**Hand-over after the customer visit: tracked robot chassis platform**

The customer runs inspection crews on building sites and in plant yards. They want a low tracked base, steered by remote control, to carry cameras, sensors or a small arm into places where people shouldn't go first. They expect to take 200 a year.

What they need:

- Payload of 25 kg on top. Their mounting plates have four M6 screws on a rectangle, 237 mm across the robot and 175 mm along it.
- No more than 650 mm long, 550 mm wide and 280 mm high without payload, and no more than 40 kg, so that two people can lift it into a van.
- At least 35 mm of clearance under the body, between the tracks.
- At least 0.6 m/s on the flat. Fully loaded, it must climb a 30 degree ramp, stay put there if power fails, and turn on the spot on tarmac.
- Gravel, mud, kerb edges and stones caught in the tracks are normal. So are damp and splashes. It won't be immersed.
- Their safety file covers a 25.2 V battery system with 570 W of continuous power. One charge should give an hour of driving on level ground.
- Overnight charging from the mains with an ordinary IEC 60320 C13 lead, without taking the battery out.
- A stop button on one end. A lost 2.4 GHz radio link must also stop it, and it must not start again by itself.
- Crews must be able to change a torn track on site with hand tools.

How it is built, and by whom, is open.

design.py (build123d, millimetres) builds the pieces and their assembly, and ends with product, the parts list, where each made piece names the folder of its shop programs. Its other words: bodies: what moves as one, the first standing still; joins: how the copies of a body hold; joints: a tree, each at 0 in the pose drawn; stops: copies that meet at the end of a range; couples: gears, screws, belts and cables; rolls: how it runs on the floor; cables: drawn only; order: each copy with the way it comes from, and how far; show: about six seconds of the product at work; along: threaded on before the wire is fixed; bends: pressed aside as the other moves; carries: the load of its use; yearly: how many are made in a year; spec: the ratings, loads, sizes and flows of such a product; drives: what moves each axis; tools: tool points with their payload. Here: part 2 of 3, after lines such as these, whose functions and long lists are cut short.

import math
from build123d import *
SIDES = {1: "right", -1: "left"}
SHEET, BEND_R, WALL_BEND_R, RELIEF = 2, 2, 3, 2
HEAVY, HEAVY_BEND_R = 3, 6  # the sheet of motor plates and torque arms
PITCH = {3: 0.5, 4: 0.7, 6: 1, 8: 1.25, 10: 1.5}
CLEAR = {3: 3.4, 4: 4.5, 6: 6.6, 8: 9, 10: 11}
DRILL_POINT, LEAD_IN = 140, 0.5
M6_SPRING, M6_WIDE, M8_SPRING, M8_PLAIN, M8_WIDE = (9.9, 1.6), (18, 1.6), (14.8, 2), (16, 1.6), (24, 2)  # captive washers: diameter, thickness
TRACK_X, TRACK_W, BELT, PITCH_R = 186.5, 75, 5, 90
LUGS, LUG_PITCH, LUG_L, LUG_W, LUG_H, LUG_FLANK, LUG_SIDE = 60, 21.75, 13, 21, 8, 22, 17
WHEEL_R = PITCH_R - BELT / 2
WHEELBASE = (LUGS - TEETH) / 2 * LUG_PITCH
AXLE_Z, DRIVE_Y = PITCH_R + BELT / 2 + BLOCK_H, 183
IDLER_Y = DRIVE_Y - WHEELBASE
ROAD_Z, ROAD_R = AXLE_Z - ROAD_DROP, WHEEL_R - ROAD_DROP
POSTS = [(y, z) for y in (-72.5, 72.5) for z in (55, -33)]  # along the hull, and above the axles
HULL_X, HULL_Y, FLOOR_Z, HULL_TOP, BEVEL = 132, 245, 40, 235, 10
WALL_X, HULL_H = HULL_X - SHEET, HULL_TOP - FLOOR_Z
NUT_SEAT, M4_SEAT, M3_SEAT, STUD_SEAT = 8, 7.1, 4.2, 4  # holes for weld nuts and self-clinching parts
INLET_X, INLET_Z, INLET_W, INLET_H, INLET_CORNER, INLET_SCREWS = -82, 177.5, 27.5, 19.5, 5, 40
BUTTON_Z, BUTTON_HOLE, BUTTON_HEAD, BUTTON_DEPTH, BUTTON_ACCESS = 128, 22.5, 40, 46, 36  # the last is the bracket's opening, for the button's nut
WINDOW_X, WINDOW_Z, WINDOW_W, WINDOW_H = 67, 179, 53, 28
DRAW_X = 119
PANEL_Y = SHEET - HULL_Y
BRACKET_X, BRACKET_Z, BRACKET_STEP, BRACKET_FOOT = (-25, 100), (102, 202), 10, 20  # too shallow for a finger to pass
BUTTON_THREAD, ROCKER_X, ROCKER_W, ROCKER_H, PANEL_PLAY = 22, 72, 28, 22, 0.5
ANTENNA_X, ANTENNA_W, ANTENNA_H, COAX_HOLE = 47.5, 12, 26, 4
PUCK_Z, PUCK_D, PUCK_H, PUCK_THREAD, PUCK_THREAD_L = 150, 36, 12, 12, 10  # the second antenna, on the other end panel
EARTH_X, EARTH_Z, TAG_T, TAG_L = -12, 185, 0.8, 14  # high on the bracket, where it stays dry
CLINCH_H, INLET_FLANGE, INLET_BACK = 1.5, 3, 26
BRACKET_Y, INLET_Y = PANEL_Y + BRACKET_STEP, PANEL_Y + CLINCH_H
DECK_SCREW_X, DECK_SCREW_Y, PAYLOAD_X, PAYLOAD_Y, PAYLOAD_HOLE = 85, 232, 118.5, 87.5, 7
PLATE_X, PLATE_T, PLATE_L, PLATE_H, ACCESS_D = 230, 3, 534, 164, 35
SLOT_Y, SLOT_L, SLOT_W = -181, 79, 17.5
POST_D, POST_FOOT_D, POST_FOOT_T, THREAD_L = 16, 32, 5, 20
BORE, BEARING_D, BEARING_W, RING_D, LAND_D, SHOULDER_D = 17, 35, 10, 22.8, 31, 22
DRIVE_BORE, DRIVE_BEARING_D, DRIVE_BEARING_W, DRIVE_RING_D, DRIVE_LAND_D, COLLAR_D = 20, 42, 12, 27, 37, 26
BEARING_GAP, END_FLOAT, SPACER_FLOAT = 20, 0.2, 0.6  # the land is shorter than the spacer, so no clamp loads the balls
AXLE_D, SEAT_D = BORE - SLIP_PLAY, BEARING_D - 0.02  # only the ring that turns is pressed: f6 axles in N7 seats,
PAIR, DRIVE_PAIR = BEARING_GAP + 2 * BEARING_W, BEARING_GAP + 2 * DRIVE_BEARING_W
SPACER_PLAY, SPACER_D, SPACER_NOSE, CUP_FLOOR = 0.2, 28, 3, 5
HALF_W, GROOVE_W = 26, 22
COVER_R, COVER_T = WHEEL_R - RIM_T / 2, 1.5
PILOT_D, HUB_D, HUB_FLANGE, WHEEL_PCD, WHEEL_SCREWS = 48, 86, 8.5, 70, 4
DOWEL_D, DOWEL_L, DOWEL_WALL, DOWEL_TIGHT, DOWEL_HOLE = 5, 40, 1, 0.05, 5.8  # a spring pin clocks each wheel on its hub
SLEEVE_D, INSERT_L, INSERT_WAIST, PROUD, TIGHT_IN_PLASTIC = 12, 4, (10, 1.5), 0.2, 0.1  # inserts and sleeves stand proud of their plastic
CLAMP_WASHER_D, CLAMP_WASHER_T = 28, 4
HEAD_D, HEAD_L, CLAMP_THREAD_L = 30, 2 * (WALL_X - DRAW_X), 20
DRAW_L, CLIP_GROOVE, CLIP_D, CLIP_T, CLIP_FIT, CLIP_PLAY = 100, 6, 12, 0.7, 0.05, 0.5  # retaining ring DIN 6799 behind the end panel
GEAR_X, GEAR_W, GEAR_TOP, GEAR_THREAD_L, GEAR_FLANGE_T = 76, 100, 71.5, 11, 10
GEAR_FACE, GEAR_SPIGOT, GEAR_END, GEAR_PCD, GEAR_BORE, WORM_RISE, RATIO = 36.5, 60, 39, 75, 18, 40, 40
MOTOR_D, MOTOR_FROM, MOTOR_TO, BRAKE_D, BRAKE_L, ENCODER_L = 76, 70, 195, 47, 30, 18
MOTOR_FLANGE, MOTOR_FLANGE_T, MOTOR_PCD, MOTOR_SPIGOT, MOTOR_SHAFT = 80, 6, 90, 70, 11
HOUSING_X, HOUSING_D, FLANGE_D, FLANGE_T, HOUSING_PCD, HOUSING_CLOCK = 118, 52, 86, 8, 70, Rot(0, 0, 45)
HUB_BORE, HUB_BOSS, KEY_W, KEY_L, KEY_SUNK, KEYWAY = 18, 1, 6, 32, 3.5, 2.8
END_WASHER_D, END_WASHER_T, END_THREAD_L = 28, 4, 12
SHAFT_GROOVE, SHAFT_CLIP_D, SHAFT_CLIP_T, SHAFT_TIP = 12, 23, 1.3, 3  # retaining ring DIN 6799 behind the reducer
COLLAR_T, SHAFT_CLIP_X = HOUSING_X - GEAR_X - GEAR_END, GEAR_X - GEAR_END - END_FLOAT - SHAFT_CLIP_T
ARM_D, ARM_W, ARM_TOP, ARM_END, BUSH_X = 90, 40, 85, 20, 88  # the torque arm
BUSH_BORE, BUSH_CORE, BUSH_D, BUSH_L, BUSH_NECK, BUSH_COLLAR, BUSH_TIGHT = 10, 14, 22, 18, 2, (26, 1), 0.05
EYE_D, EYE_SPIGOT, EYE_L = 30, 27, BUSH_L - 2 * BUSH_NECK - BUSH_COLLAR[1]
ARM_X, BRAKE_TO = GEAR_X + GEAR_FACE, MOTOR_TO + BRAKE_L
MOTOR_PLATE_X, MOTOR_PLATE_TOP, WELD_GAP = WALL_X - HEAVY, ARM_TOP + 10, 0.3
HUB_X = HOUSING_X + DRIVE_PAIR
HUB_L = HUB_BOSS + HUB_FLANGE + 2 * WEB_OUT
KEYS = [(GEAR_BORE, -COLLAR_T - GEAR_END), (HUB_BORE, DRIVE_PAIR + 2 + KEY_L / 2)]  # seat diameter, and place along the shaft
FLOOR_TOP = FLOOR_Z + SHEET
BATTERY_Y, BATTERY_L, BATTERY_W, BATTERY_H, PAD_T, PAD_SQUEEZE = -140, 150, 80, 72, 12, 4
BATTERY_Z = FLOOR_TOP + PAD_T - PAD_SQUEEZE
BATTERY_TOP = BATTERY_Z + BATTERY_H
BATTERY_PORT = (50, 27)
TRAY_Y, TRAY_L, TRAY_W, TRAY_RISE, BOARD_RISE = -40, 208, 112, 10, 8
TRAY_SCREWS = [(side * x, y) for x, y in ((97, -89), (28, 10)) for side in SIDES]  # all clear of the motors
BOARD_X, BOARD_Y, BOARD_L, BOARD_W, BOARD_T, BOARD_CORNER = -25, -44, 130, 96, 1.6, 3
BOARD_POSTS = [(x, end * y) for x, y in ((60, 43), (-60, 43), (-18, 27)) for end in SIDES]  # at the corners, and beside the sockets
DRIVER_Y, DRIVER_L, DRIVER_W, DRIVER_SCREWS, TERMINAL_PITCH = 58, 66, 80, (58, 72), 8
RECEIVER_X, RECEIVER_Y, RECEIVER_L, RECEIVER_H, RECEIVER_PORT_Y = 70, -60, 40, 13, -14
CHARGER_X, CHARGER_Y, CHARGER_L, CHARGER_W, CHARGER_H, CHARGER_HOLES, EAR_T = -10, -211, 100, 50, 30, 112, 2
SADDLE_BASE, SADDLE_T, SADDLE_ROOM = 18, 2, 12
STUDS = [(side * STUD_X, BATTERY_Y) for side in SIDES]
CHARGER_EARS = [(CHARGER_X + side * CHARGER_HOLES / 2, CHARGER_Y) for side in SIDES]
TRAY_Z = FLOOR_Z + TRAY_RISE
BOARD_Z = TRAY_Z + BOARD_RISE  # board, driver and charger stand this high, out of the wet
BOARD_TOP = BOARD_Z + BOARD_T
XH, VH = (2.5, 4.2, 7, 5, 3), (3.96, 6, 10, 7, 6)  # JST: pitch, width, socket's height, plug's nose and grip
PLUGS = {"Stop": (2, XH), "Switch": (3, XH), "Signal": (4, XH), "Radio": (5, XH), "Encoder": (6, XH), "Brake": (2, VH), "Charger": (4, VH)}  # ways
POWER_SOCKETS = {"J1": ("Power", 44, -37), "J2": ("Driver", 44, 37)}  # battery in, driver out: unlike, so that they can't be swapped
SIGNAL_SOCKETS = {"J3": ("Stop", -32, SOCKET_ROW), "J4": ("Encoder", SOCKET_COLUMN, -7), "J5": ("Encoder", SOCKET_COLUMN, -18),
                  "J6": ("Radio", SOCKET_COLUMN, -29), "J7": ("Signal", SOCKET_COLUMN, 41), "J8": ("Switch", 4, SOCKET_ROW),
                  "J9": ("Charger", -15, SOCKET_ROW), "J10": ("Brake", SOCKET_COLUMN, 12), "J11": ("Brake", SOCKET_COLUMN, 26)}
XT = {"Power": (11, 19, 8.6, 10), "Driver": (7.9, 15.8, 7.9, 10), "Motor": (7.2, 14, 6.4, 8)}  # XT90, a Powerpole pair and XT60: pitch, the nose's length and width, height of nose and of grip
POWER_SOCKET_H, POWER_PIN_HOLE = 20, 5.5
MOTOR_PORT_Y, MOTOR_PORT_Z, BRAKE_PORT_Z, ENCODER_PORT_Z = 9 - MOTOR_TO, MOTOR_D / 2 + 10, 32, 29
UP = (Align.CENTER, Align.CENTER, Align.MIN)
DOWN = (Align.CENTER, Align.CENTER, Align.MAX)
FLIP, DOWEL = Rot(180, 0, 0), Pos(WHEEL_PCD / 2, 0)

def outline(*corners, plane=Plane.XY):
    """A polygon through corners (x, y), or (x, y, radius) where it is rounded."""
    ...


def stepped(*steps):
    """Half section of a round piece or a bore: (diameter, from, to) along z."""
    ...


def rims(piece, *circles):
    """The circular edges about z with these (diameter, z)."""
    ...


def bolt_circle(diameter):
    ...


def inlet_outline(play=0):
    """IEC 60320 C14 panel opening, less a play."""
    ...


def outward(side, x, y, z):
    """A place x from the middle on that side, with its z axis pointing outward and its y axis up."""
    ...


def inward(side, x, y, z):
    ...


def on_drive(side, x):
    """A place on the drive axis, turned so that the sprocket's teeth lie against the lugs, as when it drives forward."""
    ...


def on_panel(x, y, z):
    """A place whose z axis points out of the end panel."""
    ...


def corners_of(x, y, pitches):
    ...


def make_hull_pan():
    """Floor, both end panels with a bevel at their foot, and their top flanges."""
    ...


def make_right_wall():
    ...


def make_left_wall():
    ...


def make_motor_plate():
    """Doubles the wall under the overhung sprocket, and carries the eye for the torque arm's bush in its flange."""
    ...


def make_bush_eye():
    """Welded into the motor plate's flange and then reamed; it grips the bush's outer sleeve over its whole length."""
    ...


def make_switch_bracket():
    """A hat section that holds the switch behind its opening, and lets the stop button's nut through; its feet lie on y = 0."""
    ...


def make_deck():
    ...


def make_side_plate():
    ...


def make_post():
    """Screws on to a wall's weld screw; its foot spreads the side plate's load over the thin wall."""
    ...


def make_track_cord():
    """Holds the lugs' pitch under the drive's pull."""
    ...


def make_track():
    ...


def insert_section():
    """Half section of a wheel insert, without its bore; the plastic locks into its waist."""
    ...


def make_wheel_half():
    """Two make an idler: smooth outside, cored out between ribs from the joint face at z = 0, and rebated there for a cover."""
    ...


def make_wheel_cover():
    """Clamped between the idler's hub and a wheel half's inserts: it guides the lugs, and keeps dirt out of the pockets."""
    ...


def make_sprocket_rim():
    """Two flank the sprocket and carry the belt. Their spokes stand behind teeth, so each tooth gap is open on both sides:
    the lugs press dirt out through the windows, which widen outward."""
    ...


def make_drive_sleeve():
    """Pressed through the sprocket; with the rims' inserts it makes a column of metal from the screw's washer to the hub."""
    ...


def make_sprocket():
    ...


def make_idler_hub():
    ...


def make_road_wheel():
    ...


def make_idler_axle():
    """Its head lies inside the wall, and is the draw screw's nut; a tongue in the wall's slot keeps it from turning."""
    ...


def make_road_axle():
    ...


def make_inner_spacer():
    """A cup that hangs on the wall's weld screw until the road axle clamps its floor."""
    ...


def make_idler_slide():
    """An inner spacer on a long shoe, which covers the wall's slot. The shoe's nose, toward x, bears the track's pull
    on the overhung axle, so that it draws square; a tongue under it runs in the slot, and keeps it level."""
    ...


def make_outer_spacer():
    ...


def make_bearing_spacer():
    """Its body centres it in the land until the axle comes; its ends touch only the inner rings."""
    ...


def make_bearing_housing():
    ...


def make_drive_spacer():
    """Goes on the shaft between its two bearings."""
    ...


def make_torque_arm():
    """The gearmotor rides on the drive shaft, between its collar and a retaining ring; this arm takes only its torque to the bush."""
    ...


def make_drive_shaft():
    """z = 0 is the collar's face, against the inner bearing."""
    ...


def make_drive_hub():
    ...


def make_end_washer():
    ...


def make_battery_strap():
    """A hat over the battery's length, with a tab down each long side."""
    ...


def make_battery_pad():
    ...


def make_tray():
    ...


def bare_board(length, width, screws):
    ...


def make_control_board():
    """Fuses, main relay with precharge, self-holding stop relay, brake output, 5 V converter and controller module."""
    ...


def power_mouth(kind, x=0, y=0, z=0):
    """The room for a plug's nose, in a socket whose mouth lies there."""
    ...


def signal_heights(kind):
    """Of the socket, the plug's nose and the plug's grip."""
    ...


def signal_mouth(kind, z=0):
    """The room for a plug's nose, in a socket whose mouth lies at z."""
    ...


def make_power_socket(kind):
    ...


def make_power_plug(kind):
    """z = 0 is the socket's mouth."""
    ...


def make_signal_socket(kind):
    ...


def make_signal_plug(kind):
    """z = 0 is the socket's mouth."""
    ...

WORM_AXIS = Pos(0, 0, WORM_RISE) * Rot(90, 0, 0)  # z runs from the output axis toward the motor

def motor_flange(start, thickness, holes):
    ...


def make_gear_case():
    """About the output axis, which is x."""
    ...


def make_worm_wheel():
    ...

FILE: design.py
def motor_shaft(play):
    """The motor's shaft end, with its flat."""
    with BuildPart() as end:
        with BuildSketch(Plane.XY.offset(MOTOR_FROM)):
            Circle(MOTOR_SHAFT / 2 + play)
            split(bisect_by=Plane.YZ.offset(MOTOR_SHAFT / 2 - 1 + play), keep=Keep.BOTTOM)
        extrude(amount=-24 - 20 * play)
    return end.part


def make_worm():
    with BuildPart() as worm:
        revolve(stepped((12, -43, -25), (18, -25, 25), (20, 25, MOTOR_FROM - 4)))
        add(motor_shaft(0.02), mode=Mode.SUBTRACT)
    return worm.part


def make_motor():
    with BuildPart() as motor:
        revolve(stepped((MOTOR_SPIGOT, MOTOR_FROM - 2.5, MOTOR_FROM), (MOTOR_D, MOTOR_FROM, MOTOR_TO - 20), (MOTOR_D - 2, MOTOR_TO - 20, MOTOR_TO)))
        add(motor_flange(MOTOR_FROM, MOTOR_FLANGE_T, CLEAR[6]))
        chamfer(rims(motor, (MOTOR_D - 2, MOTOR_TO)), 1.5)
        revolve(stepped((12.1, MOTOR_FROM - 3, MOTOR_TO), (53, MOTOR_FROM + 12, MOTOR_TO - 14)), mode=Mode.SUBTRACT)
        with Locations(Pos(0, MOTOR_PORT_Z, -MOTOR_PORT_Y) * Rot(-90, 0, 0)):
            Box(19, 12, 14, align=DOWN)
            add(power_mouth("Motor"), mode=Mode.SUBTRACT)
    return motor.part


def make_rotor():
    """Shaft, armature, commutator, the brake's disc and the encoder's magnet."""
    with BuildPart() as rotor:
        revolve(stepped((12, MOTOR_FROM, MOTOR_TO), (52, MOTOR_FROM + 16, MOTOR_TO - 38), (26, MOTOR_TO - 38, MOTOR_TO - 17),
                        (8, MOTOR_TO, BRAKE_TO + 4), (36, MOTOR_TO + 4, MOTOR_TO + 8), (24, BRAKE_TO + 4, BRAKE_TO + 9)))
        add(motor_shaft(0))
    return rotor.part


def make_brake():
    """Its springs grip the rotor's disc unless its coil is fed."""
    with BuildPart() as brake:
        Cylinder(BRAKE_D / 2, BRAKE_L, align=UP)
        chamfer(rims(brake, (BRAKE_D, BRAKE_L)), LEAD_IN)
        revolve(stepped((9, 0, BRAKE_L), (38, 3.8, 8.2)), mode=Mode.SUBTRACT)
        with Locations(Pos(0, BRAKE_PORT_Z, BRAKE_L / 2) * Rot(-90, 0, 0)):
            Box(12, 9, 11, align=DOWN)
            add(signal_mouth("Brake"), mode=Mode.SUBTRACT)
    return brake.part


def make_encoder():
    with BuildPart() as cap:
        Cylinder(46 / 2, ENCODER_L, align=UP)
        fillet(rims(cap, (46, ENCODER_L)), 2)
        Cylinder(36 / 2, ENCODER_L - 4, align=UP, mode=Mode.SUBTRACT)
        with Locations(Pos(0, ENCODER_PORT_Z, ENCODER_L / 2) * Rot(-90, 0, 0)):
            Box(19, 7, 9, align=DOWN)
            add(signal_mouth("Encoder"), mode=Mode.SUBTRACT)
    return cap.part


def make_arm_bush():
    """Rubber bonded between two steel sleeves. The outer one is pressed into its eye up to the collar; the inner one is clamped
    on the arm, and its bore leaves the screw room for the scatter of the bends."""
    outside, (collar, collar_t), seated = BUSH_D + BUSH_TIGHT, BUSH_COLLAR, BUSH_NECK + EYE_L
    with BuildPart() as bush:
        revolve(stepped((BUSH_CORE, 0, BUSH_L), (outside, BUSH_NECK, seated), (collar, seated, seated + collar_t)))
        Hole(BUSH_BORE / 2)
        chamfer(rims(bush, (outside, BUSH_NECK)), LEAD_IN)
    return bush.part


# ---------------------------------------------------------------- bought: electrics

def make_battery():
    with BuildPart() as pack:
        Box(BATTERY_L, BATTERY_W, BATTERY_H, align=UP)
        fillet(pack.edges(), 4)
        add(power_mouth("Power", *BATTERY_PORT, BATTERY_H), mode=Mode.SUBTRACT)
    return pack.part


def make_charger():
    with BuildPart() as charger:
        Box(CHARGER_L, CHARGER_W, CHARGER_H, align=UP)
        fillet(charger.edges().filter_by(Axis.Z), 3)
        with BuildSketch():
            SlotCenterToCenter(CHARGER_HOLES, 12)
            with GridLocations(CHARGER_HOLES, 0, 2, 1):
                Circle(CLEAR[4] / 2, mode=Mode.SUBTRACT)
        extrude(amount=EAR_T)
    return charger.part


def make_saddle():
    """Cables run through it along y."""
    with BuildPart() as saddle:
        Box(SADDLE_BASE, SADDLE_BASE, SADDLE_T, align=UP)
        with BuildSketch(Plane.XZ):
            with Locations((0, SADDLE_T + SADDLE_ROOM / 2)):
                RectangleRounded(SADDLE_ROOM + 3, SADDLE_ROOM + 3, 3)
                RectangleRounded(SADDLE_ROOM, SADDLE_ROOM, 1.5, mode=Mode.SUBTRACT)
        extrude(amount=2, both=True)
    return saddle.part


def make_driver_board():
    return bare_board(DRIVER_L, DRIVER_W, corners_of(0, 0, DRIVER_SCREWS))


def make_driver_sink():
    with BuildPart() as sink:
        Box(DRIVER_L - 4, 40, 5, align=UP)
        with GridLocations(6, 0, 11, 1):
            Box(2, 40, 20, align=UP)
    return sink.part


def make_driver_terminals():
    """Six screw terminals between barriers."""
    with BuildPart() as block:
        Box(6 * TERMINAL_PITCH + 1, 12, 7, align=UP)
        with GridLocations(TERMINAL_PITCH, 0, 7, 1):
            Box(1, 12, 13, align=UP)
        with GridLocations(TERMINAL_PITCH, 0, 6, 1):
            Cylinder(3, 10, align=UP)
    return block.part


def make_receiver():
    with BuildPart() as case:
        Box(22, RECEIVER_L, RECEIVER_H, align=UP)
        fillet(case.edges().filter_by(Axis.Z), 3)
        with Locations((0, RECEIVER_PORT_Y)):
            add(signal_mouth("Radio", RECEIVER_H), mode=Mode.SUBTRACT)
    return case.part


def make_antenna():
    """Stands on the bracket, and ends flush with the end panel."""
    with BuildPart() as block:
        with BuildSketch():
            RectangleRounded(ANTENNA_W, ANTENNA_H, 1)
        extrude(amount=BRACKET_STEP + SHEET)
    return block.part


def make_puck_antenna():
    """z = 0 is the panel's face."""
    with BuildPart() as puck:
        revolve(stepped((PUCK_D, 0, PUCK_H), (PUCK_THREAD, -PUCK_THREAD_L, 0)))
        fillet(rims(puck, (PUCK_D, PUCK_H)), 5)
        chamfer(rims(puck, (PUCK_THREAD, -PUCK_THREAD_L)), LEAD_IN)
    return puck.part


def make_earth_tag():
    """Ring terminal; its barrel lies along x."""
    with BuildPart() as tag:
        with BuildSketch():
            Circle(8 / 2)
            Rectangle(TAG_L, 3.5, align=(Align.MIN, Align.CENTER))
            Circle(4.3 / 2, mode=Mode.SUBTRACT)
        extrude(amount=TAG_T)
        with BuildSketch(Plane.YZ.offset(TAG_L)):
            with Locations((0, 2.2)):
                Circle(2)
        extrude(amount=-6)
    return tag.part


def make_inlet():
    """IEC 60320 C14, mounted from behind: z = 0 is the front of its flange."""
    with BuildPart() as inlet:
        with BuildSketch():
            RectangleRounded(50, 22, 6)
            with GridLocations(INLET_SCREWS, 0, 2, 1):
                Circle(CLEAR[3] / 2, mode=Mode.SUBTRACT)
        extrude(amount=-INLET_FLANGE)
        extrude(Pos(0, 0, CLINCH_H + SHEET) * inlet_outline(PANEL_PLAY / 2), -20)
        extrude(Pos(0, 0, CLINCH_H + SHEET) * inlet_outline(1.5), -17, mode=Mode.SUBTRACT)
        with Locations((-7, -2, 0), (7, -2, 0), (0, 2, 0)):
            Box(2, 4, INLET_BACK, align=DOWN)
    return inlet.part


def make_main_switch():
    """Snap-in rocker: z = 0 is the panel's face."""
    with BuildPart() as switch:
        Box(ROCKER_W + 5, ROCKER_H + 3, 2, align=UP)
        extrude(outline((-9, 2), (9, 2), (9, 3), (0, 3.5), (-9, 6), plane=Plane.YZ), 14, both=True)
        Box(ROCKER_W - PANEL_PLAY, ROCKER_H - PANEL_PLAY, 18, align=DOWN)
        barb = [(ROCKER_W / 2 - 1, -SHEET), (ROCKER_W / 2 + 0.7, -SHEET), (ROCKER_W / 2 - 1, -14)]
        for side in SIDES:
            extrude(outline(*[(side * x, z) for x, z in barb], plane=Plane.XZ), 4, both=True)
            extrude(outline(*[(side * (ROCKER_W / 2 - x), z) for x, z in ((1.1, -1), (2.3, -1), (2.3, -14), (1.1, -14))], plane=Plane.XZ), 12, both=True, mode=Mode.SUBTRACT)
        with Locations((0, 0, -18)):
            with GridLocations(14, 0, 2, 1):
                Box(0.8, 6.3, 9, align=DOWN)
    return switch.part


def make_stop_button():
    """z = 0 is the panel's face."""
    with BuildPart() as button:
        revolve(stepped((BUTTON_HEAD, 13, 25), (20, 4, 13), (28, 0, 4), (BUTTON_THREAD, -16, 0), (17, 6 - BUTTON_DEPTH, -16)))
        fillet(rims(button, (BUTTON_HEAD, 25)), 5)
        with Locations((0, 0, 6 - BUTTON_DEPTH)):
            with GridLocations(8, 0, 2, 1):
                Box(0.5, 2.8, 6, align=DOWN)
    return button.part


# ---------------------------------------------------------------- bought: standard parts

def make_cap_screw(size, length):
    """ISO 4762."""
    head, key = {3: (5.5, 2.5), 4: (7, 3), 6: (10, 5), 8: (13, 6)}[size]
    with BuildPart() as screw:
        revolve(stepped((size, -length, 0), (head, 0, size)))
        chamfer(rims(screw, (size, -length), (head, size)), size / 12)
        with BuildSketch(Plane.XY.offset(size)):
            RegularPolygon(key / 2, 6, major_radius=False)
        extrude(amount=-0.55 * size, mode=Mode.SUBTRACT)
    return screw.part


def hexagon(flats, height):
    with BuildPart() as head:
        with BuildSketch():
            RegularPolygon(flats / 2, 6, major_radius=False)
        extrude(amount=height)
        revolve(outline((0, 0), (flats, 0), (flats, height - flats * 0.29), (flats * 0.48, height), (0, height), plane=Plane.XZ)
                if height > flats * 0.29 else stepped((2 * flats, 0, height)), mode=Mode.INTERSECT)
    return head.part


def make_hex_bolt(size, length):
    """ISO 4017."""
    with BuildPart() as bolt:
        Cylinder(size / 2, length, align=DOWN)
        chamfer(rims(bolt, (size, -length)), 0.6)
        add(hexagon(*{8: (13, 5.3), 10: (16, 6.4)}[size]))
    return bolt.part


def make_washer_screw(screw, *washers):
    """A screw with captive washers (diameter, thickness); z = 0 is the face that bears on the work."""
    lift = 0
    with BuildPart() as whole:
        for diameter, thickness in washers:
            with Locations((0, 0, lift)):
                Cylinder(diameter / 2, thickness, align=UP)
            lift += thickness
        with Locations((0, 0, lift)):
            add(screw)
    return whole.part


def make_draw_screw():
    with BuildPart() as screw:
        add(make_washer_screw(make_cap_screw(8, DRAW_L), M8_PLAIN))
        with Locations((0, 0, -SHEET - CLIP_PLAY - CLIP_T - CLIP_FIT)):
            add(make_ring(CLIP_GROOVE, CLIP_D, CLIP_T + CLIP_FIT), mode=Mode.SUBTRACT)
    return screw.part


def make_clip(groove, outside, thickness):
    """DIN 6799; it opens toward x."""
    with BuildPart() as clip:
        add(make_ring(groove, outside, thickness))
        Box(outside, 0.88 * groove, thickness, align=(Align.MIN, Align.CENTER, Align.MIN), mode=Mode.SUBTRACT)
    return clip.part


def make_weld_screw(size, length, head, height):
    """DIN 34817; the projections lie under its head."""
    with BuildPart() as screw:
        revolve(stepped((size, -length, 0), (head, 0, height)))
        chamfer(rims(screw, (size, -length)), size / 12)
    return screw.part


def make_earth_nut():
    """M4, with a captive toothed washer."""
    with BuildPart() as nut:
        Cylinder(8 / 2, 0.8, align=UP)
        with Locations((0, 0, 0.8)):
            add(hexagon(7, 3.2))
        Hole(4 / 2)
    return nut.part


def make_nut(size, flats, height, collar=0):
    with BuildPart() as nut:
        add(hexagon(flats, height))
        Cylinder(0.46 * flats, height + collar, align=UP)
        Hole(size / 2)
    return nut.part


def make_ring(bore, diameter, height):
    """A washer or a standoff."""
    with BuildPart() as ring:
        Cylinder(diameter / 2, height, align=UP)
        Hole(bore / 2)
    return ring.part


def make_bearing_ring(bore, diameter, width, seat):
    """Its edges are broken on the diameter that is seated."""
    with BuildPart() as ring:
        add(make_ring(bore, diameter, width))
        chamfer(rims(ring, (seat, 0), (seat, width)), 0.3)
    return ring.part


def make_clinch_nut():
    with BuildPart() as nut:
        revolve(stepped((M3_SEAT, -0.9, 0), (6.3, 0, CLINCH_H)))
        Hole(3 / 2)
    return nut.part


def make_weld_nut():
    """DIN 929 M6; its pilot stands in the sheet."""
    with BuildPart() as nut:
        add(hexagon(11, 5))
        Cylinder(NUT_SEAT / 2 - 0.1, 0.9, align=DOWN)
        Hole(6 / 2)
    return nut.part


def make_arm_nut():
    """DIN 928 M8; it has no pilot, so the arm's hole is only the screw's."""
    with BuildPart() as nut:
        Box(14, 14, 6.5, align=UP)
        Hole(8 / 2)
    return nut.part


def make_wheel_insert():
    """A knurled compression limiter, moulded into a wheel's web: the screw clamps it, and not the plastic."""
    with BuildPart() as insert:
        revolve(insert_section())
        Hole(CLEAR[6] / 2)
    return insert.part


def make_dowel():
    """ISO 8752, as squeezed in the hub's drilled hole; its free ends spring out to 5.6 at most."""
    outside = DOWEL_D + DOWEL_TIGHT
    with BuildPart() as dowel:
        add(make_ring(DOWEL_D - 2 * DOWEL_WALL, outside, DOWEL_L))
        chamfer(rims(dowel, (outside, 0), (outside, DOWEL_L)), LEAD_IN)
        Box(outside, DOWEL_WALL / 2, DOWEL_L, align=(Align.MIN, Align.CENTER, Align.MIN), mode=Mode.SUBTRACT)
    return dowel.part


def make_stud():
    with BuildPart() as stud:
        Cylinder(4 / 2, 12, align=UP)
        chamfer(rims(stud, (4, 12)), 0.4)
    return stud.part


def make_key():
    with BuildPart() as key:
        with BuildSketch(Plane.YZ):
            SlotOverall(KEY_L, KEY_W, rotation=90)
        extrude(amount=KEY_W)
    return key.part


# ---------------------------------------------------------------- where things stand

PLATE_OUT = PLATE_X + PLATE_T
BOLTED = [(y, AXLE_Z + z) for y, z in POSTS] + [(0, ROAD_Z)]
AXLES = [(IDLER_Y, AXLE_Z), (0, ROAD_Z)]
INLET_HOLES = [INLET_X + side * INLET_SCREWS / 2 for side in SIDES]
DECK_SCREWS = corners_of(0, 0, (2 * DECK_SCREW_X, 2 * DECK_SCREW_Y))
PAYLOAD_HOLES = corners_of(0, 0, (2 * PAYLOAD_X, 2 * PAYLOAD_Y))
BOARD_HOLES, DRIVER_HOLES = [(BOARD_X + x, BOARD_Y + y) for x, y in BOARD_POSTS], corners_of(0, DRIVER_Y, DRIVER_SCREWS)
TERMINAL_Y, HEADER_Y, WORM_Z = DRIVER_Y + DRIVER_W / 2 - 7, DRIVER_Y - DRIVER_W / 2 + 10, AXLE_Z + WORM_RISE
EARTH_SEAT = on_panel(EARTH_X, BRACKET_Y + SHEET, EARTH_Z) * Rot(0, 180, 0)

# Mouths of the sockets: their kind, and (x, y, z)
POWER_PORTS = {name: (kind, (BOARD_X + x, BOARD_Y + y, BOARD_TOP + POWER_SOCKET_H)) for name, (kind, x, y) in POWER_SOCKETS.items()}
POWER_PORTS |= {"battery": ("Power", (BATTERY_PORT[0], BATTERY_Y + BATTERY_PORT[1], BATTERY_TOP))}
POWER_PORTS |= {name: ("Motor", (side * GEAR_X, DRIVE_Y + MOTOR_PORT_Y, WORM_Z + MOTOR_PORT_Z)) for side, name in SIDES.items()}
SIGNAL_PORTS = {name: (kind, (BOARD_X + x, BOARD_Y + y, BOARD_TOP + signal_heights(kind)[0])) for name, (kind, x, y) in SIGNAL_SOCKETS.items()}
SIGNAL_PORTS |= {"driver": ("Signal", (0, HEADER_Y, BOARD_TOP + signal_heights("Signal")[0])),
                 "receiver": ("Radio", (RECEIVER_X, RECEIVER_Y + RECEIVER_PORT_Y, TRAY_Z + SHEET + RECEIVER_H))}
SIGNAL_PORTS |= {f"{name} {kind.lower()}": (kind, (side * GEAR_X, DRIVE_Y - middle, WORM_Z + rise)) for side, name in SIDES.items()
                 for kind, middle, rise in (("Brake", MOTOR_TO + BRAKE_L / 2, BRAKE_PORT_Z), ("Encoder", BRAKE_TO + ENCODER_L / 2, ENCODER_PORT_Z))}

# Wire saddles, by the leads that they hold
SADDLES = {name: Pos(x, BATTERY_Y, BATTERY_TOP + SHEET) for name, x in (("stop", -57), ("charger", -25), ("switch", 15))}
SADDLES |= {"mains": Pos(INLET_X, PANEL_Y, 115) * Rot(-90, 0, 0),
            "near aerial": Pos(WALL_X, -130, WINDOW_Z) * Rot(0, -90, 0), "far aerial": Pos(WALL_X, 50, 205) * Rot(0, -90, 0)}


def ring_of(place, diameter):
    return [place * spot for spot in bolt_circle(diameter).local_locations]


def joint_faces(middle):
    """On both sides of a wheel's groove: the inner one, then the outer."""
    return [middle * FLIP * Pos(0, 0, GROOVE_W / 2), middle * Pos(0, 0, GROOVE_W / 2)]


def idler_middle(side):
    return outward(side, TRACK_X, IDLER_Y, AXLE_Z)


def sprocket_rims(side):
    return joint_faces(on_drive(side, TRACK_X))


def wheel_halves(side):
    return joint_faces(idler_middle(side))


def wheel_webs(side):
    """Where they begin: the sprocket's inner and outer one, then the idler's."""
    return sprocket_rims(side) + [half * Pos(0, 0, COVER_T) for half in wheel_halves(side)]


def wheel_seats(web):
    """Screw seats on a web's inserts."""
    return ring_of(web * Pos(0, 0, INSERT_L), WHEEL_PCD)

def wheel_dowels(side):
    """The drive's is flush with the back of its hub's flange; the idler's stands out at both ends."""
    return [on_drive(side, HUB_X + HUB_BOSS) * DOWEL, idler_middle(side) * DOWEL * Pos(0, 0, -DOWEL_L / 2)]


def axle_bearings(side):
    return [outward(side, TRACK_X + shift, y, z) for y, z in AXLES for shift in (-PAIR / 2, BEARING_GAP / 2)]


def drive_bearings(side):
    return [drive_axis(side, x) for x in (HOUSING_X, HUB_X - DRIVE_BEARING_W)]


def drive_axis(side, x):
    return outward(side, x, DRIVE_Y, AXLE_Z)


def gearmotor(side):
    return Pos(side * GEAR_X, DRIVE_Y, AXLE_Z)


def over_bush(side, lift):
    return Pos(side * BUSH_X, DRIVE_Y, AXLE_Z + ARM_TOP + lift)


def weld_nut_seats():
    """Under the hull's flanges, and on the motor plates."""
    return ([Pos(x, y, HULL_TOP - SHEET) * Rot(180, 0, 0) for x, y in DECK_SCREWS + PAYLOAD_HOLES]
            + [seat for side in SIDES for seat in ring_of(inward(side, MOTOR_PLATE_X, DRIVE_Y, AXLE_Z) * HOUSING_CLOCK, HOUSING_PCD)])


def sockets_of(kind):
    """On the control board."""
    return [Pos(BOARD_X + x, BOARD_Y + y, BOARD_TOP) for found, x, y in (POWER_SOCKETS | SIGNAL_SOCKETS).values() if found == kind]


def plugs_of(kind):
    return [Pos(mouth) for found, mouth in (POWER_PORTS | SIGNAL_PORTS).values() if found == kind]


if __name__ == "__main__":
    side_plate, post, track, track_cord, sprocket = make_side_plate(), make_post(), make_track(), make_track_cord(), make_sprocket()
    wheel_half, wheel_cover, sprocket_rim, drive_sleeve = make_wheel_half(), make_wheel_cover(), make_sprocket_rim(), make_drive_sleeve()
    wheel_insert, dowel = make_wheel_insert(), make_dowel()
    idler_hub, idler_axle, idler_slide, road_wheel, road_axle = make_idler_hub(), make_idler_axle(), make_idler_slide(), make_road_wheel(), make_road_axle()
    inner_spacer, outer_spacer, bearing_spacer, drive_spacer = make_inner_spacer(), make_outer_spacer(), make_bearing_spacer(), make_drive_spacer()
    housing, shaft, drive_hub, end_washer, key = make_bearing_housing(), make_drive_shaft(), make_drive_hub(), make_end_washer(), make_key()
    motor_plate, bush_eye, torque_arm, arm_nut, arm_bush = make_motor_plate(), make_bush_eye(), make_torque_arm(), make_arm_nut(), make_arm_bush()
    gear_case, worm_wheel, worm = make_gear_case(), make_worm_wheel(), make_worm()
    motor, rotor, brake, encoder = make_motor(), make_rotor(), make_brake(), make_encoder()
    power_socket, power_plug, motor_plug = make_power_socket("Power"), make_power_plug("Power"), make_power_plug("Motor")
    driver_socket, driver_plug = make_power_socket("Driver"), make_power_plug("Driver")
    socket, plug = {kind: make_signal_socket(kind) for kind in PLUGS}, {kind: make_signal_plug(kind) for kind in PLUGS}
    inner_ring, outer_ring = make_bearing_ring(BORE, RING_D, BEARING_W, BORE), make_bearing_ring(RING_D + 0.5, BEARING_D, BEARING_W, BEARING_D)
    drive_inner_ring = make_bearing_ring(DRIVE_BORE, DRIVE_RING_D, DRIVE_BEARING_W, DRIVE_BORE)
    drive_outer_ring = make_bearing_ring(DRIVE_RING_D + 0.5, DRIVE_BEARING_D, DRIVE_BEARING_W, DRIVE_BEARING_D)
    m3x6, m4x8, m10x20, clamp_washer = make_cap_screw(3, 6), make_cap_screw(4, 8), make_hex_bolt(10, 20), make_ring(10.5, CLAMP_WASHER_D, CLAMP_WASHER_T)
    m6x12, m6x14, m6x16, m6x20 = [make_washer_screw(make_cap_screw(6, length), M6_SPRING) for length in (12, 14, 16, 20)]
    idler_screw, sprocket_screw = [make_washer_screw(make_cap_screw(6, length), M6_WIDE) for length in (16, 40)]
    plate_bolt, bush_screw = make_washer_screw(make_hex_bolt(8, 25), M8_WIDE, M8_SPRING), make_washer_screw(make_cap_screw(8, 30), M8_SPRING)
    draw_screw, draw_clip, shaft_clip = make_draw_screw(), make_clip(CLIP_GROOVE, CLIP_D, CLIP_T), make_clip(SHAFT_GROOVE, SHAFT_CLIP_D, SHAFT_CLIP_T)
    m4_nut, clinch_nut, weld_nut, stud, wall_stud = make_nut(4, 7, 3.2, 1.8), make_clinch_nut(), make_weld_nut(), make_stud(), make_weld_screw(8, 20, 18, 3)
    board_standoff, tray_standoff, saddle = make_ring(3, M3_SEAT, BOARD_RISE), make_ring(4, M4_SEAT, TRAY_RISE), make_saddle()
    driver_standoff, charger_standoff = make_ring(3, M3_SEAT, BOARD_Z - FLOOR_Z), make_ring(4, M4_SEAT, BOARD_Z - FLOOR_Z)

    assembly = Compound(children=[
        Pos(0, 0, FLOOR_Z) * make_hull_pan(),  # Hull pan-1
        outward(1, WALL_X, 0, AXLE_Z) * make_right_wall(),  # Right wall-1
        outward(1, -WALL_X, 0, AXLE_Z) * make_left_wall(),  # Left wall-1
        *[drive_axis(s, MOTOR_PLATE_X) * motor_plate for s in SIDES],  # Motor plate
        *[over_bush(s, BUSH_NECK) * bush_eye for s in SIDES],  # Bush eye
        Pos(0, PANEL_Y, 0) * make_switch_bracket(),  # Switch bracket-1
        *[seat * weld_nut for seat in weld_nut_seats()],  # Weld nut
        *[inward(s, WALL_X, y, z) * wall_stud for s in SIDES for y, z in BOLTED],  # Wall stud
        *[on_panel(x, PANEL_Y, INLET_Z) * Rot(180, 0, 0) * clinch_nut for x in INLET_HOLES],  # Clinch nut
        Pos(0, 0, HULL_TOP) * make_deck(),  # Deck-1
        *[Pos(x, y, HULL_TOP + SHEET) * m6x12 for x, y in DECK_SCREWS],  # Deck screw

        *[outward(1, s * (PLATE_X + PLATE_T / 2), 0, AXLE_Z) * side_plate for s in SIDES],  # Side plate
        *[outward(s, HULL_X, y, AXLE_Z + z) * post for s in SIDES for y, z in POSTS],  # Post
        *[outward(s, PLATE_OUT, y, z) * plate_bolt for s in SIDES for y, z in BOLTED],  # Plate bolt

        *[outward(1, s * TRACK_X, DRIVE_Y - WHEELBASE / 2, AXLE_Z) * track for s in SIDES],  # Track
        *[outward(1, s * TRACK_X, DRIVE_Y - WHEELBASE / 2, AXLE_Z) * track_cord for s in SIDES],  # Track cord
        *[place * wheel_half for s in SIDES for place in wheel_halves(s)],  # Wheel half
        *[place * wheel_cover for s in SIDES for place in wheel_halves(s)],  # Wheel cover
        *[place * sprocket_rim for s in SIDES for place in sprocket_rims(s)],  # Sprocket rim
        *[place * wheel_insert for s in SIDES for web in wheel_webs(s) for place in ring_of(web, WHEEL_PCD)],  # Wheel insert
        *[place * dowel for s in SIDES for place in wheel_dowels(s)],  # Wheel dowel

        *[drive_axis(s, HOUSING_X + DRIVE_PAIR / 2) * HOUSING_CLOCK * housing for s in SIDES],  # Bearing housing
        *[seat * m6x20 for s in SIDES for seat in ring_of(drive_axis(s, HULL_X + FLANGE_T) * HOUSING_CLOCK, HOUSING_PCD)],  # Housing screw
        *[place * drive_inner_ring for s in SIDES for place in drive_bearings(s)],  # Drive inner ring
        *[place * drive_outer_ring for s in SIDES for place in drive_bearings(s)],  # Drive outer ring
        *[drive_axis(s, HOUSING_X + DRIVE_PAIR / 2) * drive_spacer for s in SIDES],  # Drive spacer
        *[on_drive(s, HOUSING_X) * shaft for s in SIDES],  # Drive shaft
        *[drive_axis(s, SHAFT_CLIP_X) * Rot(0, 0, -90) * shaft_clip for s in SIDES],  # Shaft clip
        *[on_drive(s, HOUSING_X) * Pos(seat / 2 - KEY_SUNK, 0, z) * key for s in SIDES for seat, z in KEYS],  # Key
        *[on_drive(s, HUB_X) * drive_hub for s in SIDES],  # Drive hub
        *[on_drive(s, TRACK_X) * sprocket for s in SIDES],  # Sprocket
        *[place * drive_sleeve for s in SIDES for place in ring_of(on_drive(s, TRACK_X - GROOVE_W / 2), WHEEL_PCD)],  # Drive sleeve
        *[seat * sprocket_screw for s in SIDES for seat in wheel_seats(wheel_webs(s)[1])],  # Sprocket screw
        *[on_drive(s, HUB_X + HUB_L) * end_washer for s in SIDES],  # End washer
        *[on_drive(s, HUB_X + HUB_L + END_WASHER_T) * m6x16 for s in SIDES],  # End screw
        *[gearmotor(s) * gear_case for s in SIDES],  # Gear case
        *[on_drive(s, GEAR_X) * worm_wheel for s in SIDES],  # Worm wheel
        *[gearmotor(s) * WORM_AXIS * worm for s in SIDES],  # Worm
        *[seat * m6x16 for s in SIDES for seat in ring_of(gearmotor(s) * WORM_AXIS * Pos(0, 0, MOTOR_FROM + MOTOR_FLANGE_T), MOTOR_PCD)],  # Motor screw
        *[gearmotor(s) * WORM_AXIS * motor for s in SIDES],  # Motor
        *[gearmotor(s) * WORM_AXIS * rotor for s in SIDES],  # Rotor
        *[gearmotor(s) * WORM_AXIS * Pos(0, 0, MOTOR_TO) * brake for s in SIDES],  # Brake
        *[gearmotor(s) * WORM_AXIS * Pos(0, 0, BRAKE_TO) * encoder for s in SIDES],  # Encoder
        *[drive_axis(s, ARM_X) * torque_arm for s in SIDES],  # Torque arm
        *[over_bush(s, -HEAVY) * FLIP * arm_nut for s in SIDES],  # Arm nut
        *[seat * m6x14 for s in SIDES for seat in ring_of(drive_axis(s, ARM_X + HEAVY), GEAR_PCD)],  # Arm screw
        *[over_bush(s, 0) * arm_bush for s in SIDES],  # Arm bush
        *[over_bush(s, BUSH_L) * bush_screw for s in SIDES],  # Bush screw

        *[place * inner_ring for s in SIDES for place in axle_bearings(s)],  # Inner ring
        *[place * outer_ring for s in SIDES for place in axle_bearings(s)],  # Outer ring
        *[outward(s, TRACK_X, y, z) * bearing_spacer for s in SIDES for y, z in AXLES],  # Bearing spacer
        *[idler_middle(s) * idler_hub for s in SIDES],  # Idler hub
        *[seat * idler_screw for s in SIDES for web in wheel_webs(s)[2:] for seat in wheel_seats(web)],  # Idler screw
        *[outward(s, WALL_X, IDLER_Y, AXLE_Z) * idler_axle for s in SIDES],  # Idler axle
        *[outward(s, PLATE_OUT, IDLER_Y, AXLE_Z) * clamp_washer for s in SIDES],  # Clamp washer
        *[outward(s, PLATE_OUT + CLAMP_WASHER_T, IDLER_Y, AXLE_Z) * m10x20 for s in SIDES],  # Clamp bolt
        *[on_panel(s * DRAW_X, -HULL_Y, AXLE_Z) * draw_screw for s in SIDES],  # Draw screw
        *[on_panel(s * DRAW_X, PANEL_Y + CLIP_PLAY + CLIP_T, AXLE_Z) * Rot(0, 0, 90 - 90 * s) * draw_clip for s in SIDES],  # Draw clip
        *[outward(s, TRACK_X, 0, ROAD_Z) * road_wheel for s in SIDES],  # Road wheel
        *[outward(s, HULL_X + CUP_FLOOR, 0, ROAD_Z) * road_axle for s in SIDES],  # Road axle
        *[outward(s, HULL_X, IDLER_Y, AXLE_Z) * Rot(0, 0, 90 - 90 * s) * idler_slide for s in SIDES],  # Idler slide
        *[outward(s, HULL_X, 0, ROAD_Z) * inner_spacer for s in SIDES],  # Inner spacer
        *[inward(s, PLATE_X, y, z) * outer_spacer for s in SIDES for y, z in AXLES],  # Outer spacer

        on_panel(INLET_X, INLET_Y, INLET_Z) * make_inlet(),  # Charging inlet-1
        *[on_panel(x, INLET_Y + INLET_FLANGE, INLET_Z) * Rot(180, 0, 0) * m3x6 for x in INLET_HOLES],  # Inlet screw
        on_panel(ROCKER_X, BRACKET_Y, WINDOW_Z) * make_main_switch(),  # Main switch-1
        on_panel(0, -HULL_Y, BUTTON_Z) * make_stop_button(),  # Stop button-1
        on_panel(0, PANEL_Y, BUTTON_Z) * Rot(180, 0, 0) * make_nut(BUTTON_THREAD, 27, 3),  # Button nut-1
        on_panel(EARTH_X, BRACKET_Y, EARTH_Z) * make_weld_screw(4, 12, 10, 1.5),  # Earth stud-1
        EARTH_SEAT * make_earth_tag(),  # Earth tag-1
        EARTH_SEAT * Pos(0, 0, TAG_T) * make_earth_nut(),  # Earth nut-1
        Pos(0, BATTERY_Y, FLOOR_TOP) * make_battery_pad(),  # Battery pad-1
        Pos(0, BATTERY_Y, BATTERY_Z) * make_battery(),  # Battery-1
        Pos(0, BATTERY_Y, FLOOR_TOP) * make_battery_strap(),  # Battery strap-1
        *[Pos(x, y, FLOOR_Z) * stud for x, y in STUDS],  # Floor stud
        *[Pos(x, y, FLOOR_TOP + SHEET) * m4_nut for x, y in STUDS],  # Strap nut
        Pos(CHARGER_X, CHARGER_Y, BOARD_Z) * make_charger(),  # Charger-1
        *[Pos(x, y, FLOOR_Z) * charger_standoff for x, y in CHARGER_EARS],  # Charger standoff
        *[Pos(x, y, BOARD_Z + EAR_T) * m4x8 for x, y in CHARGER_EARS],  # Charger screw
        *[place * saddle for place in SADDLES.values()],  # Wire saddle
        Pos(0, TRAY_Y, TRAY_Z) * make_tray(),  # Tray-1
        *[Pos(x, y, FLOOR_Z) * tray_standoff for x, y in TRAY_SCREWS],  # Tray standoff
        *[Pos(x, y, TRAY_Z + SHEET) * m4x8 for x, y in TRAY_SCREWS],  # Tray screw
        *[Pos(x, y, TRAY_Z) * board_standoff for x, y in BOARD_HOLES],  # Board standoff
        *[Pos(x, y, FLOOR_Z) * driver_standoff for x, y in DRIVER_HOLES],  # Driver standoff
        *[Pos(x, y, BOARD_TOP) * m3x6 for x, y in BOARD_HOLES + DRIVER_HOLES],  # Board screw
        Pos(BOARD_X, BOARD_Y, BOARD_Z) * make_control_board(),  # Control board-1
        Pos(0, DRIVER_Y, BOARD_Z) * make_driver_board(),  # Motor driver-1
        Pos(0, DRIVER_Y, BOARD_TOP) * make_driver_sink(),  # Driver heat sink-1
        Pos(0, TERMINAL_Y, BOARD_TOP) * make_driver_terminals(),  # Driver terminals-1
        Pos(0, HEADER_Y, BOARD_TOP) * socket["Signal"],  # Driver header-1
        Pos(RECEIVER_X, RECEIVER_Y, TRAY_Z + SHEET) * make_receiver(),  # Receiver-1
        on_panel(ANTENNA_X, BRACKET_Y, WINDOW_Z) * make_antenna(),  # Antenna-1
        Pos(0, HULL_Y, PUCK_Z) * Rot(-90, 0, 0) * make_puck_antenna(),  # Puck antenna-1
        on_panel(0, -PANEL_Y, PUCK_Z) * make_nut(PUCK_THREAD, 15, 3),  # Puck nut-1
        *[place * power_socket for place in sockets_of("Power")],  # Power socket
        *[place * driver_socket for place in sockets_of("Driver")],  # Driver socket
        *[place * socket["Stop"] for place in sockets_of("Stop")],  # Stop socket
        *[place * socket["Switch"] for place in sockets_of("Switch")],  # Switch socket
        *[place * socket["Signal"] for place in sockets_of("Signal")],  # Signal socket
        *[place * socket["Radio"] for place in sockets_of("Radio")],  # Radio socket
        *[place * socket["Encoder"] for place in sockets_of("Encoder")],  # Encoder socket
        *[place * socket["Brake"] for place in sockets_of("Brake")],  # Brake socket
        *[place * socket["Charger"] for place in sockets_of("Charger")],  # Charger socket
        *[place * power_plug for place in plugs_of("Power")],  # Power plug
        *[place * driver_plug for place in plugs_of("Driver")],  # Driver plug
        *[place * motor_plug for place in plugs_of("Motor")],  # Motor plug
        *[place * plug["Stop"] for place in plugs_of("Stop")],  # Stop plug
        *[place * plug["Switch"] for place in plugs_of("Switch")],  # Switch plug
        *[place * plug["Signal"] for place in plugs_of("Signal")],  # Signal plug
        *[place * plug["Radio"] for place in plugs_of("Radio")],  # Radio plug
        *[place * plug["Encoder"] for place in plugs_of("Encoder")],  # Encoder plug
        *[place * plug["Brake"] for place in plugs_of("Brake")],  # Brake plug
        *[place * plug["Charger"] for place in plugs_of("Charger")],  # Charger plug
    ])


# ---------------------------------------------------------------- the product

X, Y, Z = Vector(1, 0, 0), Vector(0, 1, 0), Vector(0, 0, 1)
LIFT = 260 * Z  # out through the open top of the hull
SLACK = POSTS[1][0] - IDLER_Y - math.sqrt((WHEEL_R + POST_D / 2) ** 2 - POSTS[1][1] ** 2)  # the idler's travel to the lower post
STRETCH = IDLER_Y - (SLOT_Y - SLOT_L / 2 + AXLE_D / 2)  # and to the end of its slot
PER_SIDE = {"Post": 4, "Plate bolt": 5, "Wall stud": 5, "Wheel half": 2, "Wheel cover": 2, "Sprocket rim": 2, "Sprocket screw": 4, "Idler screw": 8,
            "Inner ring": 4, "Outer ring": 4, "Bearing spacer": 2, "Drive inner ring": 2, "Drive outer ring": 2, "Housing screw": 4, "Key": 2,
            "Outer spacer": 2, "Motor screw": 4, "Arm screw": 4, "Drive sleeve": 4, "Wheel insert": 16, "Wheel dowel": 2}
WALLS = {1: "Right wall-1", -1: "Left wall-1"}


def copies(name, count):
    return [f"{name}-{k + 1}" for k in range(count)]


def on_side(side, *names):
    """The copies on that side: a name gives all of them, and (name, first, last) some."""
    found = []
    for name, *some in [(name,) if isinstance(name, str) else name for name in names]:
        each = PER_SIDE.get(name, 1)
        mine = copies(name, 2 * each)[each * (side < 0):][:each]
        found += mine[some[0] - 1:some[-1]] if some else mine
    return found


NUT_SHEETS = ["Hull pan-1"] * 4 + [WALLS[1]] * 2 + [WALLS[-1]] * 2 + ["Motor plate-1"] * 4 + ["Motor plate-2"] * 4
WELD_NUTS = dict(zip(copies("Weld nut", len(NUT_SHEETS)), NUT_SHEETS))
CLINCHED = copies("Floor stud", 2) + copies("Tray standoff", 4) + copies("Driver standoff", 4) + copies("Charger standoff", 2)
SOCKETS = {kind: copies(f"{kind} socket", len(sockets_of(kind))) for kind in XT | PLUGS}
BOARD_SOCKETS = [copy for found in SOCKETS.values() for copy in found]
UNIT_SOCKETS = {"Power": ["Battery-1"], "Motor": copies("Motor", 2), "Signal": ["Driver header-1"], "Radio": ["Receiver-1"],
                "Encoder": copies("Encoder", 2), "Brake": copies("Brake", 2)}
PLUGGED = {f"{kind} plug-{k}": port for kind in XT | PLUGS for k, port in enumerate(SOCKETS.get(kind, []) + UNIT_SOCKETS.get(kind, []), 1)}
MOULDINGS = [("Sprocket rim", 1), ("Sprocket rim", 2), ("Wheel half", 1), ("Wheel half", 2)]
INSERTS = {moulding: ("Wheel insert", WHEEL_SCREWS * k + 1, WHEEL_SCREWS * (k + 1)) for k, moulding in enumerate(MOULDINGS)}


def nuts_on(sheet):
    return [nut for nut, host in WELD_NUTS.items() if host == sheet]


def bodies_of(side):
    name, of = SIDES[side], lambda *names: on_side(side, *names)
    return {
        f"{name} sprocket": of("Drive shaft", "Key", "Drive hub", "Sprocket", "End washer", "End screw", "Worm wheel", "Sprocket screw", "Drive sleeve",
                               "Sprocket rim", ("Wheel insert", 1, 8), ("Wheel dowel", 1), "Drive inner ring", "Drive spacer", "Shaft clip"),
        f"{name} rotor": of("Rotor", "Worm"),
        f"{name} tensioner": of("Idler axle", "Clamp washer", "Clamp bolt", "Idler slide", ("Outer spacer", 1), ("Inner ring", 1, 2), ("Bearing spacer", 1)),
        f"{name} idler": of("Idler hub", "Idler screw", "Wheel half", "Wheel cover", ("Wheel insert", 9, 16), ("Wheel dowel", 2), ("Outer ring", 1, 2)),
        f"{name} road wheel": of("Road wheel", ("Outer ring", 3, 4)),
        f"{name} draw screw": of("Draw screw", "Draw clip"),
    }


def joins_of(side):
    of = lambda *names: on_side(side, *names)
    seats = [seat for seat in of("Idler hub", "Road wheel") for _ in range(2)]
    return ([[WALLS[side], "Hull pan-1", "weld"]]  # at the tabs, beside the draw screw and in stitches between; the seams take sealer before the coat
            + [[*of("Motor plate"), sheet, "weld"] for sheet in (WALLS[side], "Hull pan-1")]  # all round, centred by a plug in the housing's hole
            + [[*of("Bush eye", "Motor plate"), "weld"]]  # a fillet all round
            + [[copy, WALLS[side], "weld"] for copy in of("Wall stud")] + [[*of("Arm nut", "Torque arm"), "weld"]]  # projection welds
            + [[*of("Arm bush", "Bush eye"), "press"]]
            + [[*of(moulding), insert, "overmould"] for moulding, inserts in INSERTS.items() for insert in of(inserts)]
            + [[ring, seat, "press"] for ring, seat in zip(of("Outer ring"), seats)]
            + [[copy, *of("Drive shaft"), "press"] for copy in of("Drive inner ring", "Key")]
            + [[copy, *of("Sprocket"), "press"] for copy in of("Drive sleeve")]
            + [[dowel, hub, "press"] for dowel, hub in zip(of("Wheel dowel"), of("Drive hub", "Idler hub"))]
            + [[*of("Track", "Track cord"), "overmould"]])


def joints_of(side):
    name, x = SIDES[side], side * TRACK_X
    hinge = lambda joint, on, moves, at, axis=X: {"name": f"{name} {joint}", "type": "hinge", "on": on, "moves": f"{name} {moves}", "at": at, "axis": axis}
    return [
        hinge("drive", "hull", "sprocket", [x, DRIVE_Y, AXLE_Z], -X),
        hinge("rotor", "hull", "rotor", [side * GEAR_X, DRIVE_Y - MOTOR_FROM, WORM_Z], Y),
        {"name": f"{name} tension", "type": "slide", "on": "hull", "moves": f"{name} tensioner", "at": [x, IDLER_Y, AXLE_Z], "axis": -Y,
         "range": [-SLACK, STRETCH], "holds_by": on_side(side, "Clamp washer", "Side plate")},  # the clamp bolt is slackened to move it
        hinge("idler", f"{name} tensioner", "idler", [x, IDLER_Y, AXLE_Z], -X),
        hinge("road wheel", "hull", "road wheel", [x, 0, ROAD_Z], -X),
        hinge("draw screw", "hull", "draw screw", [side * DRAW_X, -HULL_Y, AXLE_Z], Y) | {"range": [-SLACK * 360 / PITCH[8], STRETCH * 360 / PITCH[8]]},
    ]


def couples_of(side):
    name, of = SIDES[side], lambda *names: on_side(side, *names)
    return [
        {"follows": f"{name} rotor", "drive": f"{name} drive", "ratio": RATIO, "between": of("Worm", "Worm wheel"), "unit": True},
        {"follows": f"{name} idler", "drive": f"{name} drive", "between": of(("Wheel half", 2), "Sprocket"), "belt": of("Track")[0]},  # the teeth drive the lugs
        {"follows": f"{name} road wheel", "drive": f"{name} idler", "between": of("Road wheel", ("Wheel half", 1)), "belt": of("Track")[0]},
        {"follows": f"{name} tension", "drive": f"{name} draw screw", "ratio": PITCH[8] / 360, "between": of("Idler axle", "Draw screw")},
    ]


def put(names, *moves):
    """A step of assembly; the moves lead from the copies' place outward."""
    if len(moves) == 1:
        return {"put": names, "from": moves[0].normalized(), "travel": moves[0].length}
    return {"put": names, "path": list(moves)} if moves else {"put": names}


def group(name, steps, *moves):
    """Steps that are done aside, and the one that brings their result in."""
    return [{"group": name, "steps": steps}, put([f"@{name}"], *moves)]


def hull_side(side):
    name, out, of = SIDES[side], side * X, lambda *names: on_side(side, *names)
    return group(f"{name} wall", [
        put([WALLS[side]]),
        put(nuts_on(WALLS[side]), -20 * Z),
        put(of("Wall stud"), -40 * out),
        *group(f"{name} motor plate", [put(of("Motor plate")), put(nuts_on(*of("Motor plate")), -70 * out), put(of("Bush eye"), 20 * Z)],
               -40 * out)], 80 * out)

def running_gear(side):
    """The steps for one side, from the bare wall to the side plate; every screw is driven from outside or from above."""
    name, out, of = SIDES[side], side * X, lambda *names: on_side(side, *names)
    bearing, drive_bearing = lambda k: of(("Inner ring", k), ("Outer ring", k)), lambda k: of(("Drive inner ring", k), ("Drive outer ring", k))
    fitted = lambda seat, k: [put(of(seat)), put(bearing(2 * k - 1), -40 * out), put(of(("Bearing spacer", k)), 60 * out), put(bearing(2 * k), 40 * out)]
    moulded = lambda part, k, move: group(f"{name} {part.lower()} {k}", [put(of(INSERTS[part, k])), put(of((part, k)), move)], move)
    return [
        put(of("Post"), 110 * out),
        put(of("Arm bush"), LIFT),
        *group(f"{name} gearmotor", [
            put(of("Gear case", "Worm wheel", "Worm")), put(of("Motor", "Rotor", "Brake", "Encoder"), -50 * Y), put(of("Motor screw"), -190 * Y),
            *group(f"{name} torque arm", [put(of("Torque arm")), put(of("Arm nut"), -20 * Z)], 60 * out),
            put(of("Arm screw"), 30 * out)], -60 * out, -16 * Y, LIFT),
        put(of("Bush screw"), LIFT),  # tightened once the shaft is in
        *group(f"{name} drive bearing", [
            put(of("Drive shaft")), put(drive_bearing(1), 100 * out), put(of("Drive spacer"), 90 * out), put(of("Bearing housing"), 100 * out),
            put(drive_bearing(2), 70 * out), put(of("Key"), 50 * on_drive(side, 0).x_axis.direction)], 210 * out),
        put(of("Housing screw"), 90 * out),
        put(of("Shaft clip"), LIFT),
        *group(f"{name} drive hub", [put(of("Drive hub")), put(of(("Wheel dowel", 1)), 50 * out)], 60 * out),
        *group(f"{name} end screw", [put(of("End screw")), put(of("End washer"), -20 * out)], 30 * out),
        *moulded("Sprocket rim", 1, 70 * out),
        *group(f"{name} sprocket", [put(of("Sprocket")), put(of("Drive sleeve"), 40 * out)], 60 * out),
        put(of("Idler axle"), -135 * out, LIFT),
        put(of("Draw screw"), -110 * Y),
        put(of("Draw clip"), -25 * out, 40 * Y, LIFT),
        put(of("Idler slide"), 110 * out),
        *group(f"{name} idler hub", [*fitted("Idler hub", 1), put(of(("Wheel dowel", 2)), 50 * out), put(of(("Wheel cover", 1)), -30 * out),
                                     *moulded("Wheel half", 1, -40 * out), put(of(("Idler screw", 1, 4)), -50 * out)], 100 * out),
        put(of(("Outer spacer", 1)), 40 * out),
        put(of("Inner spacer"), 110 * out),
        *group(f"{name} track", [put(of("Track cord")), put(of("Track"), 80 * out)], 100 * out),  # the rubber is cured round the cord
        put(of(("Wheel cover", 2)), 50 * out),
        *moulded("Sprocket rim", 2, 50 * out), *moulded("Wheel half", 2, 50 * out),
        put(of("Sprocket screw", ("Idler screw", 5, 8)), 70 * out),
        *group(f"{name} road wheel", fitted("Road wheel", 2), 2 * LUG_H * Z, 110 * out),
        put(of("Road axle"), 110 * out),
        put(of(("Outer spacer", 2)), 40 * out),
        put(of("Side plate"), 20 * out),
        put(of("Plate bolt"), 30 * out),
        *group(f"{name} clamp", [put(of("Clamp bolt")), put(of("Clamp washer"), -30 * out)], 30 * out),  # tightened once the track is tensioned
    ]


def lead(diameter, colour, start, *way):
    """A cable within the hull, through (point, direction)."""
    return {"d": diameter, "finish": f"{colour} rubber", "through": [["hull", Vector(at), Vector(to).normalized()] for at, to in (start, *way)]}


def pin(port, pole):
    """Where a lead leaves a power plug: plus is pole -1 along x, and minus is pole 1."""
    kind, mouth = POWER_PORTS[port]
    return Vector(mouth) + Vector(pole * XT[kind][0] / 2, 0, XT[kind][3])


def tail(port, across=0):
    kind, mouth = SIGNAL_PORTS[port]
    return Vector(mouth) + Vector(across, 0, signal_heights(kind)[2])


def terminal(k):
    """The driver's terminals, from the left: two for the left motor, plus and minus, two for the right motor."""
    return Vector((k - 3.5) * TERMINAL_PITCH, TERMINAL_Y + 6, BOARD_TOP + 5)


def round_terminal(k):
    """The half turn in front of it."""
    return [(terminal(k) + 22 * (Y + Z), -Z), (terminal(k), -Y)]


def switch_tab(pole):
    return Vector(ROCKER_X + 7 * pole, BRACKET_Y + 27, WINDOW_Z)


def inlet_tab(pole):
    """Pole 0 is the earth."""
    return Vector(INLET_X + 7 * pole, INLET_Y + INLET_BACK, INLET_Z - (2 if pole else -2))


def in_saddle(name, across=0):
    return (SADDLES[name] * Pos(across, 0, SADDLE_T + SADDLE_ROOM / 2)).position


def button_tab(pole):
    return Vector(4 * pole, BUTTON_DEPTH - HULL_Y, BUTTON_Z)


def motor_leads(side):
    """Armature, brake, and encoder with thermistor."""
    name, (encoder_socket, brake_socket) = SIDES[side], {1: ("J4", "J10"), -1: ("J5", "J11")}[side]
    arch = lambda start, end: [(start, Z), ((start + end) / 2 + (200 - (start.Z + end.Z) / 2) * Z, (end.X - start.X, end.Y - start.Y, 0)), (end, -Z)]
    return [*[lead(3, colour, (pin(name, pole), Z), ((side * (GEAR_X - 8) + 4 * pole, 18, 214), (-0.5 * side, 1, 0)),
                   ((side * 24 + 4 * pole, 90, 165), (-0.25 * side, 0.6, -1)), *round_terminal(3.5 + 2 * side + pole / 2))
              for colour, pole in (("red", -1), ("black", 1))],
            lead(3.5, "black", *arch(tail(f"{name} brake"), tail(brake_socket))),
            lead(3.5, "grey", *arch(tail(f"{name} encoder"), tail(encoder_socket)))]


def tapped_at(size, start, end, male=False, pitch=None):
    return {"male": male, "d": size, "pitch": pitch or PITCH[size], "from": start, "to": end}


PAINT, NYLON, ALU, ZINC = "#6b6964 paint", "#2a2a2c plastic", "aluminium", "zinc steel"
REDUCER = "worm reducer size 040, 40:1, 34 N m"
MOTOR = "brushed DC motor 24 V 200 W 3000 rpm with winding thermistor, spring-applied brake 0.5 N m and two-channel Hall encoder"
DRIVER = "two-channel motor driver 10-60 V 2 x 30 A with heat sink and stop input"
STOP_BUTTON = "latching emergency stop button 22 mm with 40 mm mushroom head, turned to release, normally closed, 36 V 3 A, with nut"


def made(material, finish, folder):
    return {"folder": folder, "material": material, "finish": finish}


def unit(name, finish, grams, **more):
    return {"bought": name, "finish": finish, "grams": grams, **more}


def screw(name, size, shank, grams, finish=ZINC):
    """Class 8.8; shank is what stands out under its washers or head."""
    return unit(name, finish, grams, material="bolt steel 23MnB4", threads=[tapped_at(size, [0, 0, 0], [0, 0, -shank], True)])


def plug_name(kind, part):
    ways, series = PLUGS[kind]
    return f"JST {'XH' if series == XH else 'VH'} {part}, {ways} ways"


product = {
    "name": "Tracked robot chassis",
    "yearly": 200,
    "pieces": {
        **{name: made(material, finish, name.lower().replace(" ", "_")) for material, finish, names in (
            ("steel DC01", PAINT, ("Hull pan", "Switch bracket")),
            ("structural steel S355", PAINT, ("Right wall", "Left wall", "Motor plate", "Bush eye")),
            ("structural steel S355", ZINC, ("Torque arm",)),
            ("aluminium 5052-H32", PAINT, ("Deck", "Side plate")),
            ("rubber NR", "black rubber", ("Track",)),
            ("PA6-GF30", NYLON, ("Wheel half", "Sprocket rim")),
            ("acetal (POM)", NYLON, ("Sprocket",)),
            ("aluminium 6061-T6", "black anodised", ("Post", "Road wheel", "Idler slide", "Inner spacer", "Outer spacer", "Bearing housing")),
            ("aluminium 6061-T6", ALU, ("Idler hub", "Drive hub", "Bearing spacer", "Drive spacer")),
            ("steel C45", "blackened steel", ("Drive shaft",)),
            ("free-cutting steel 11SMnPb30", ZINC, ("Road axle", "End washer", "Drive sleeve")),
            ("aluminium 5052-H32", ALU, ("Wheel cover", "Battery strap", "Tray")),
            ("foam", "black foam", ("Battery pad",)),
            ("FR4", "green plastic", ("Control board",))) for name in names},
        "Idler axle": made("free-cutting steel 11SMnPb30", ZINC, "idler_axle") | {
            "threads": [tapped_at(8, [-HEAD_D / 2, 0, -HEAD_L / 2], [HEAD_D / 2, 0, -HEAD_L / 2])]},
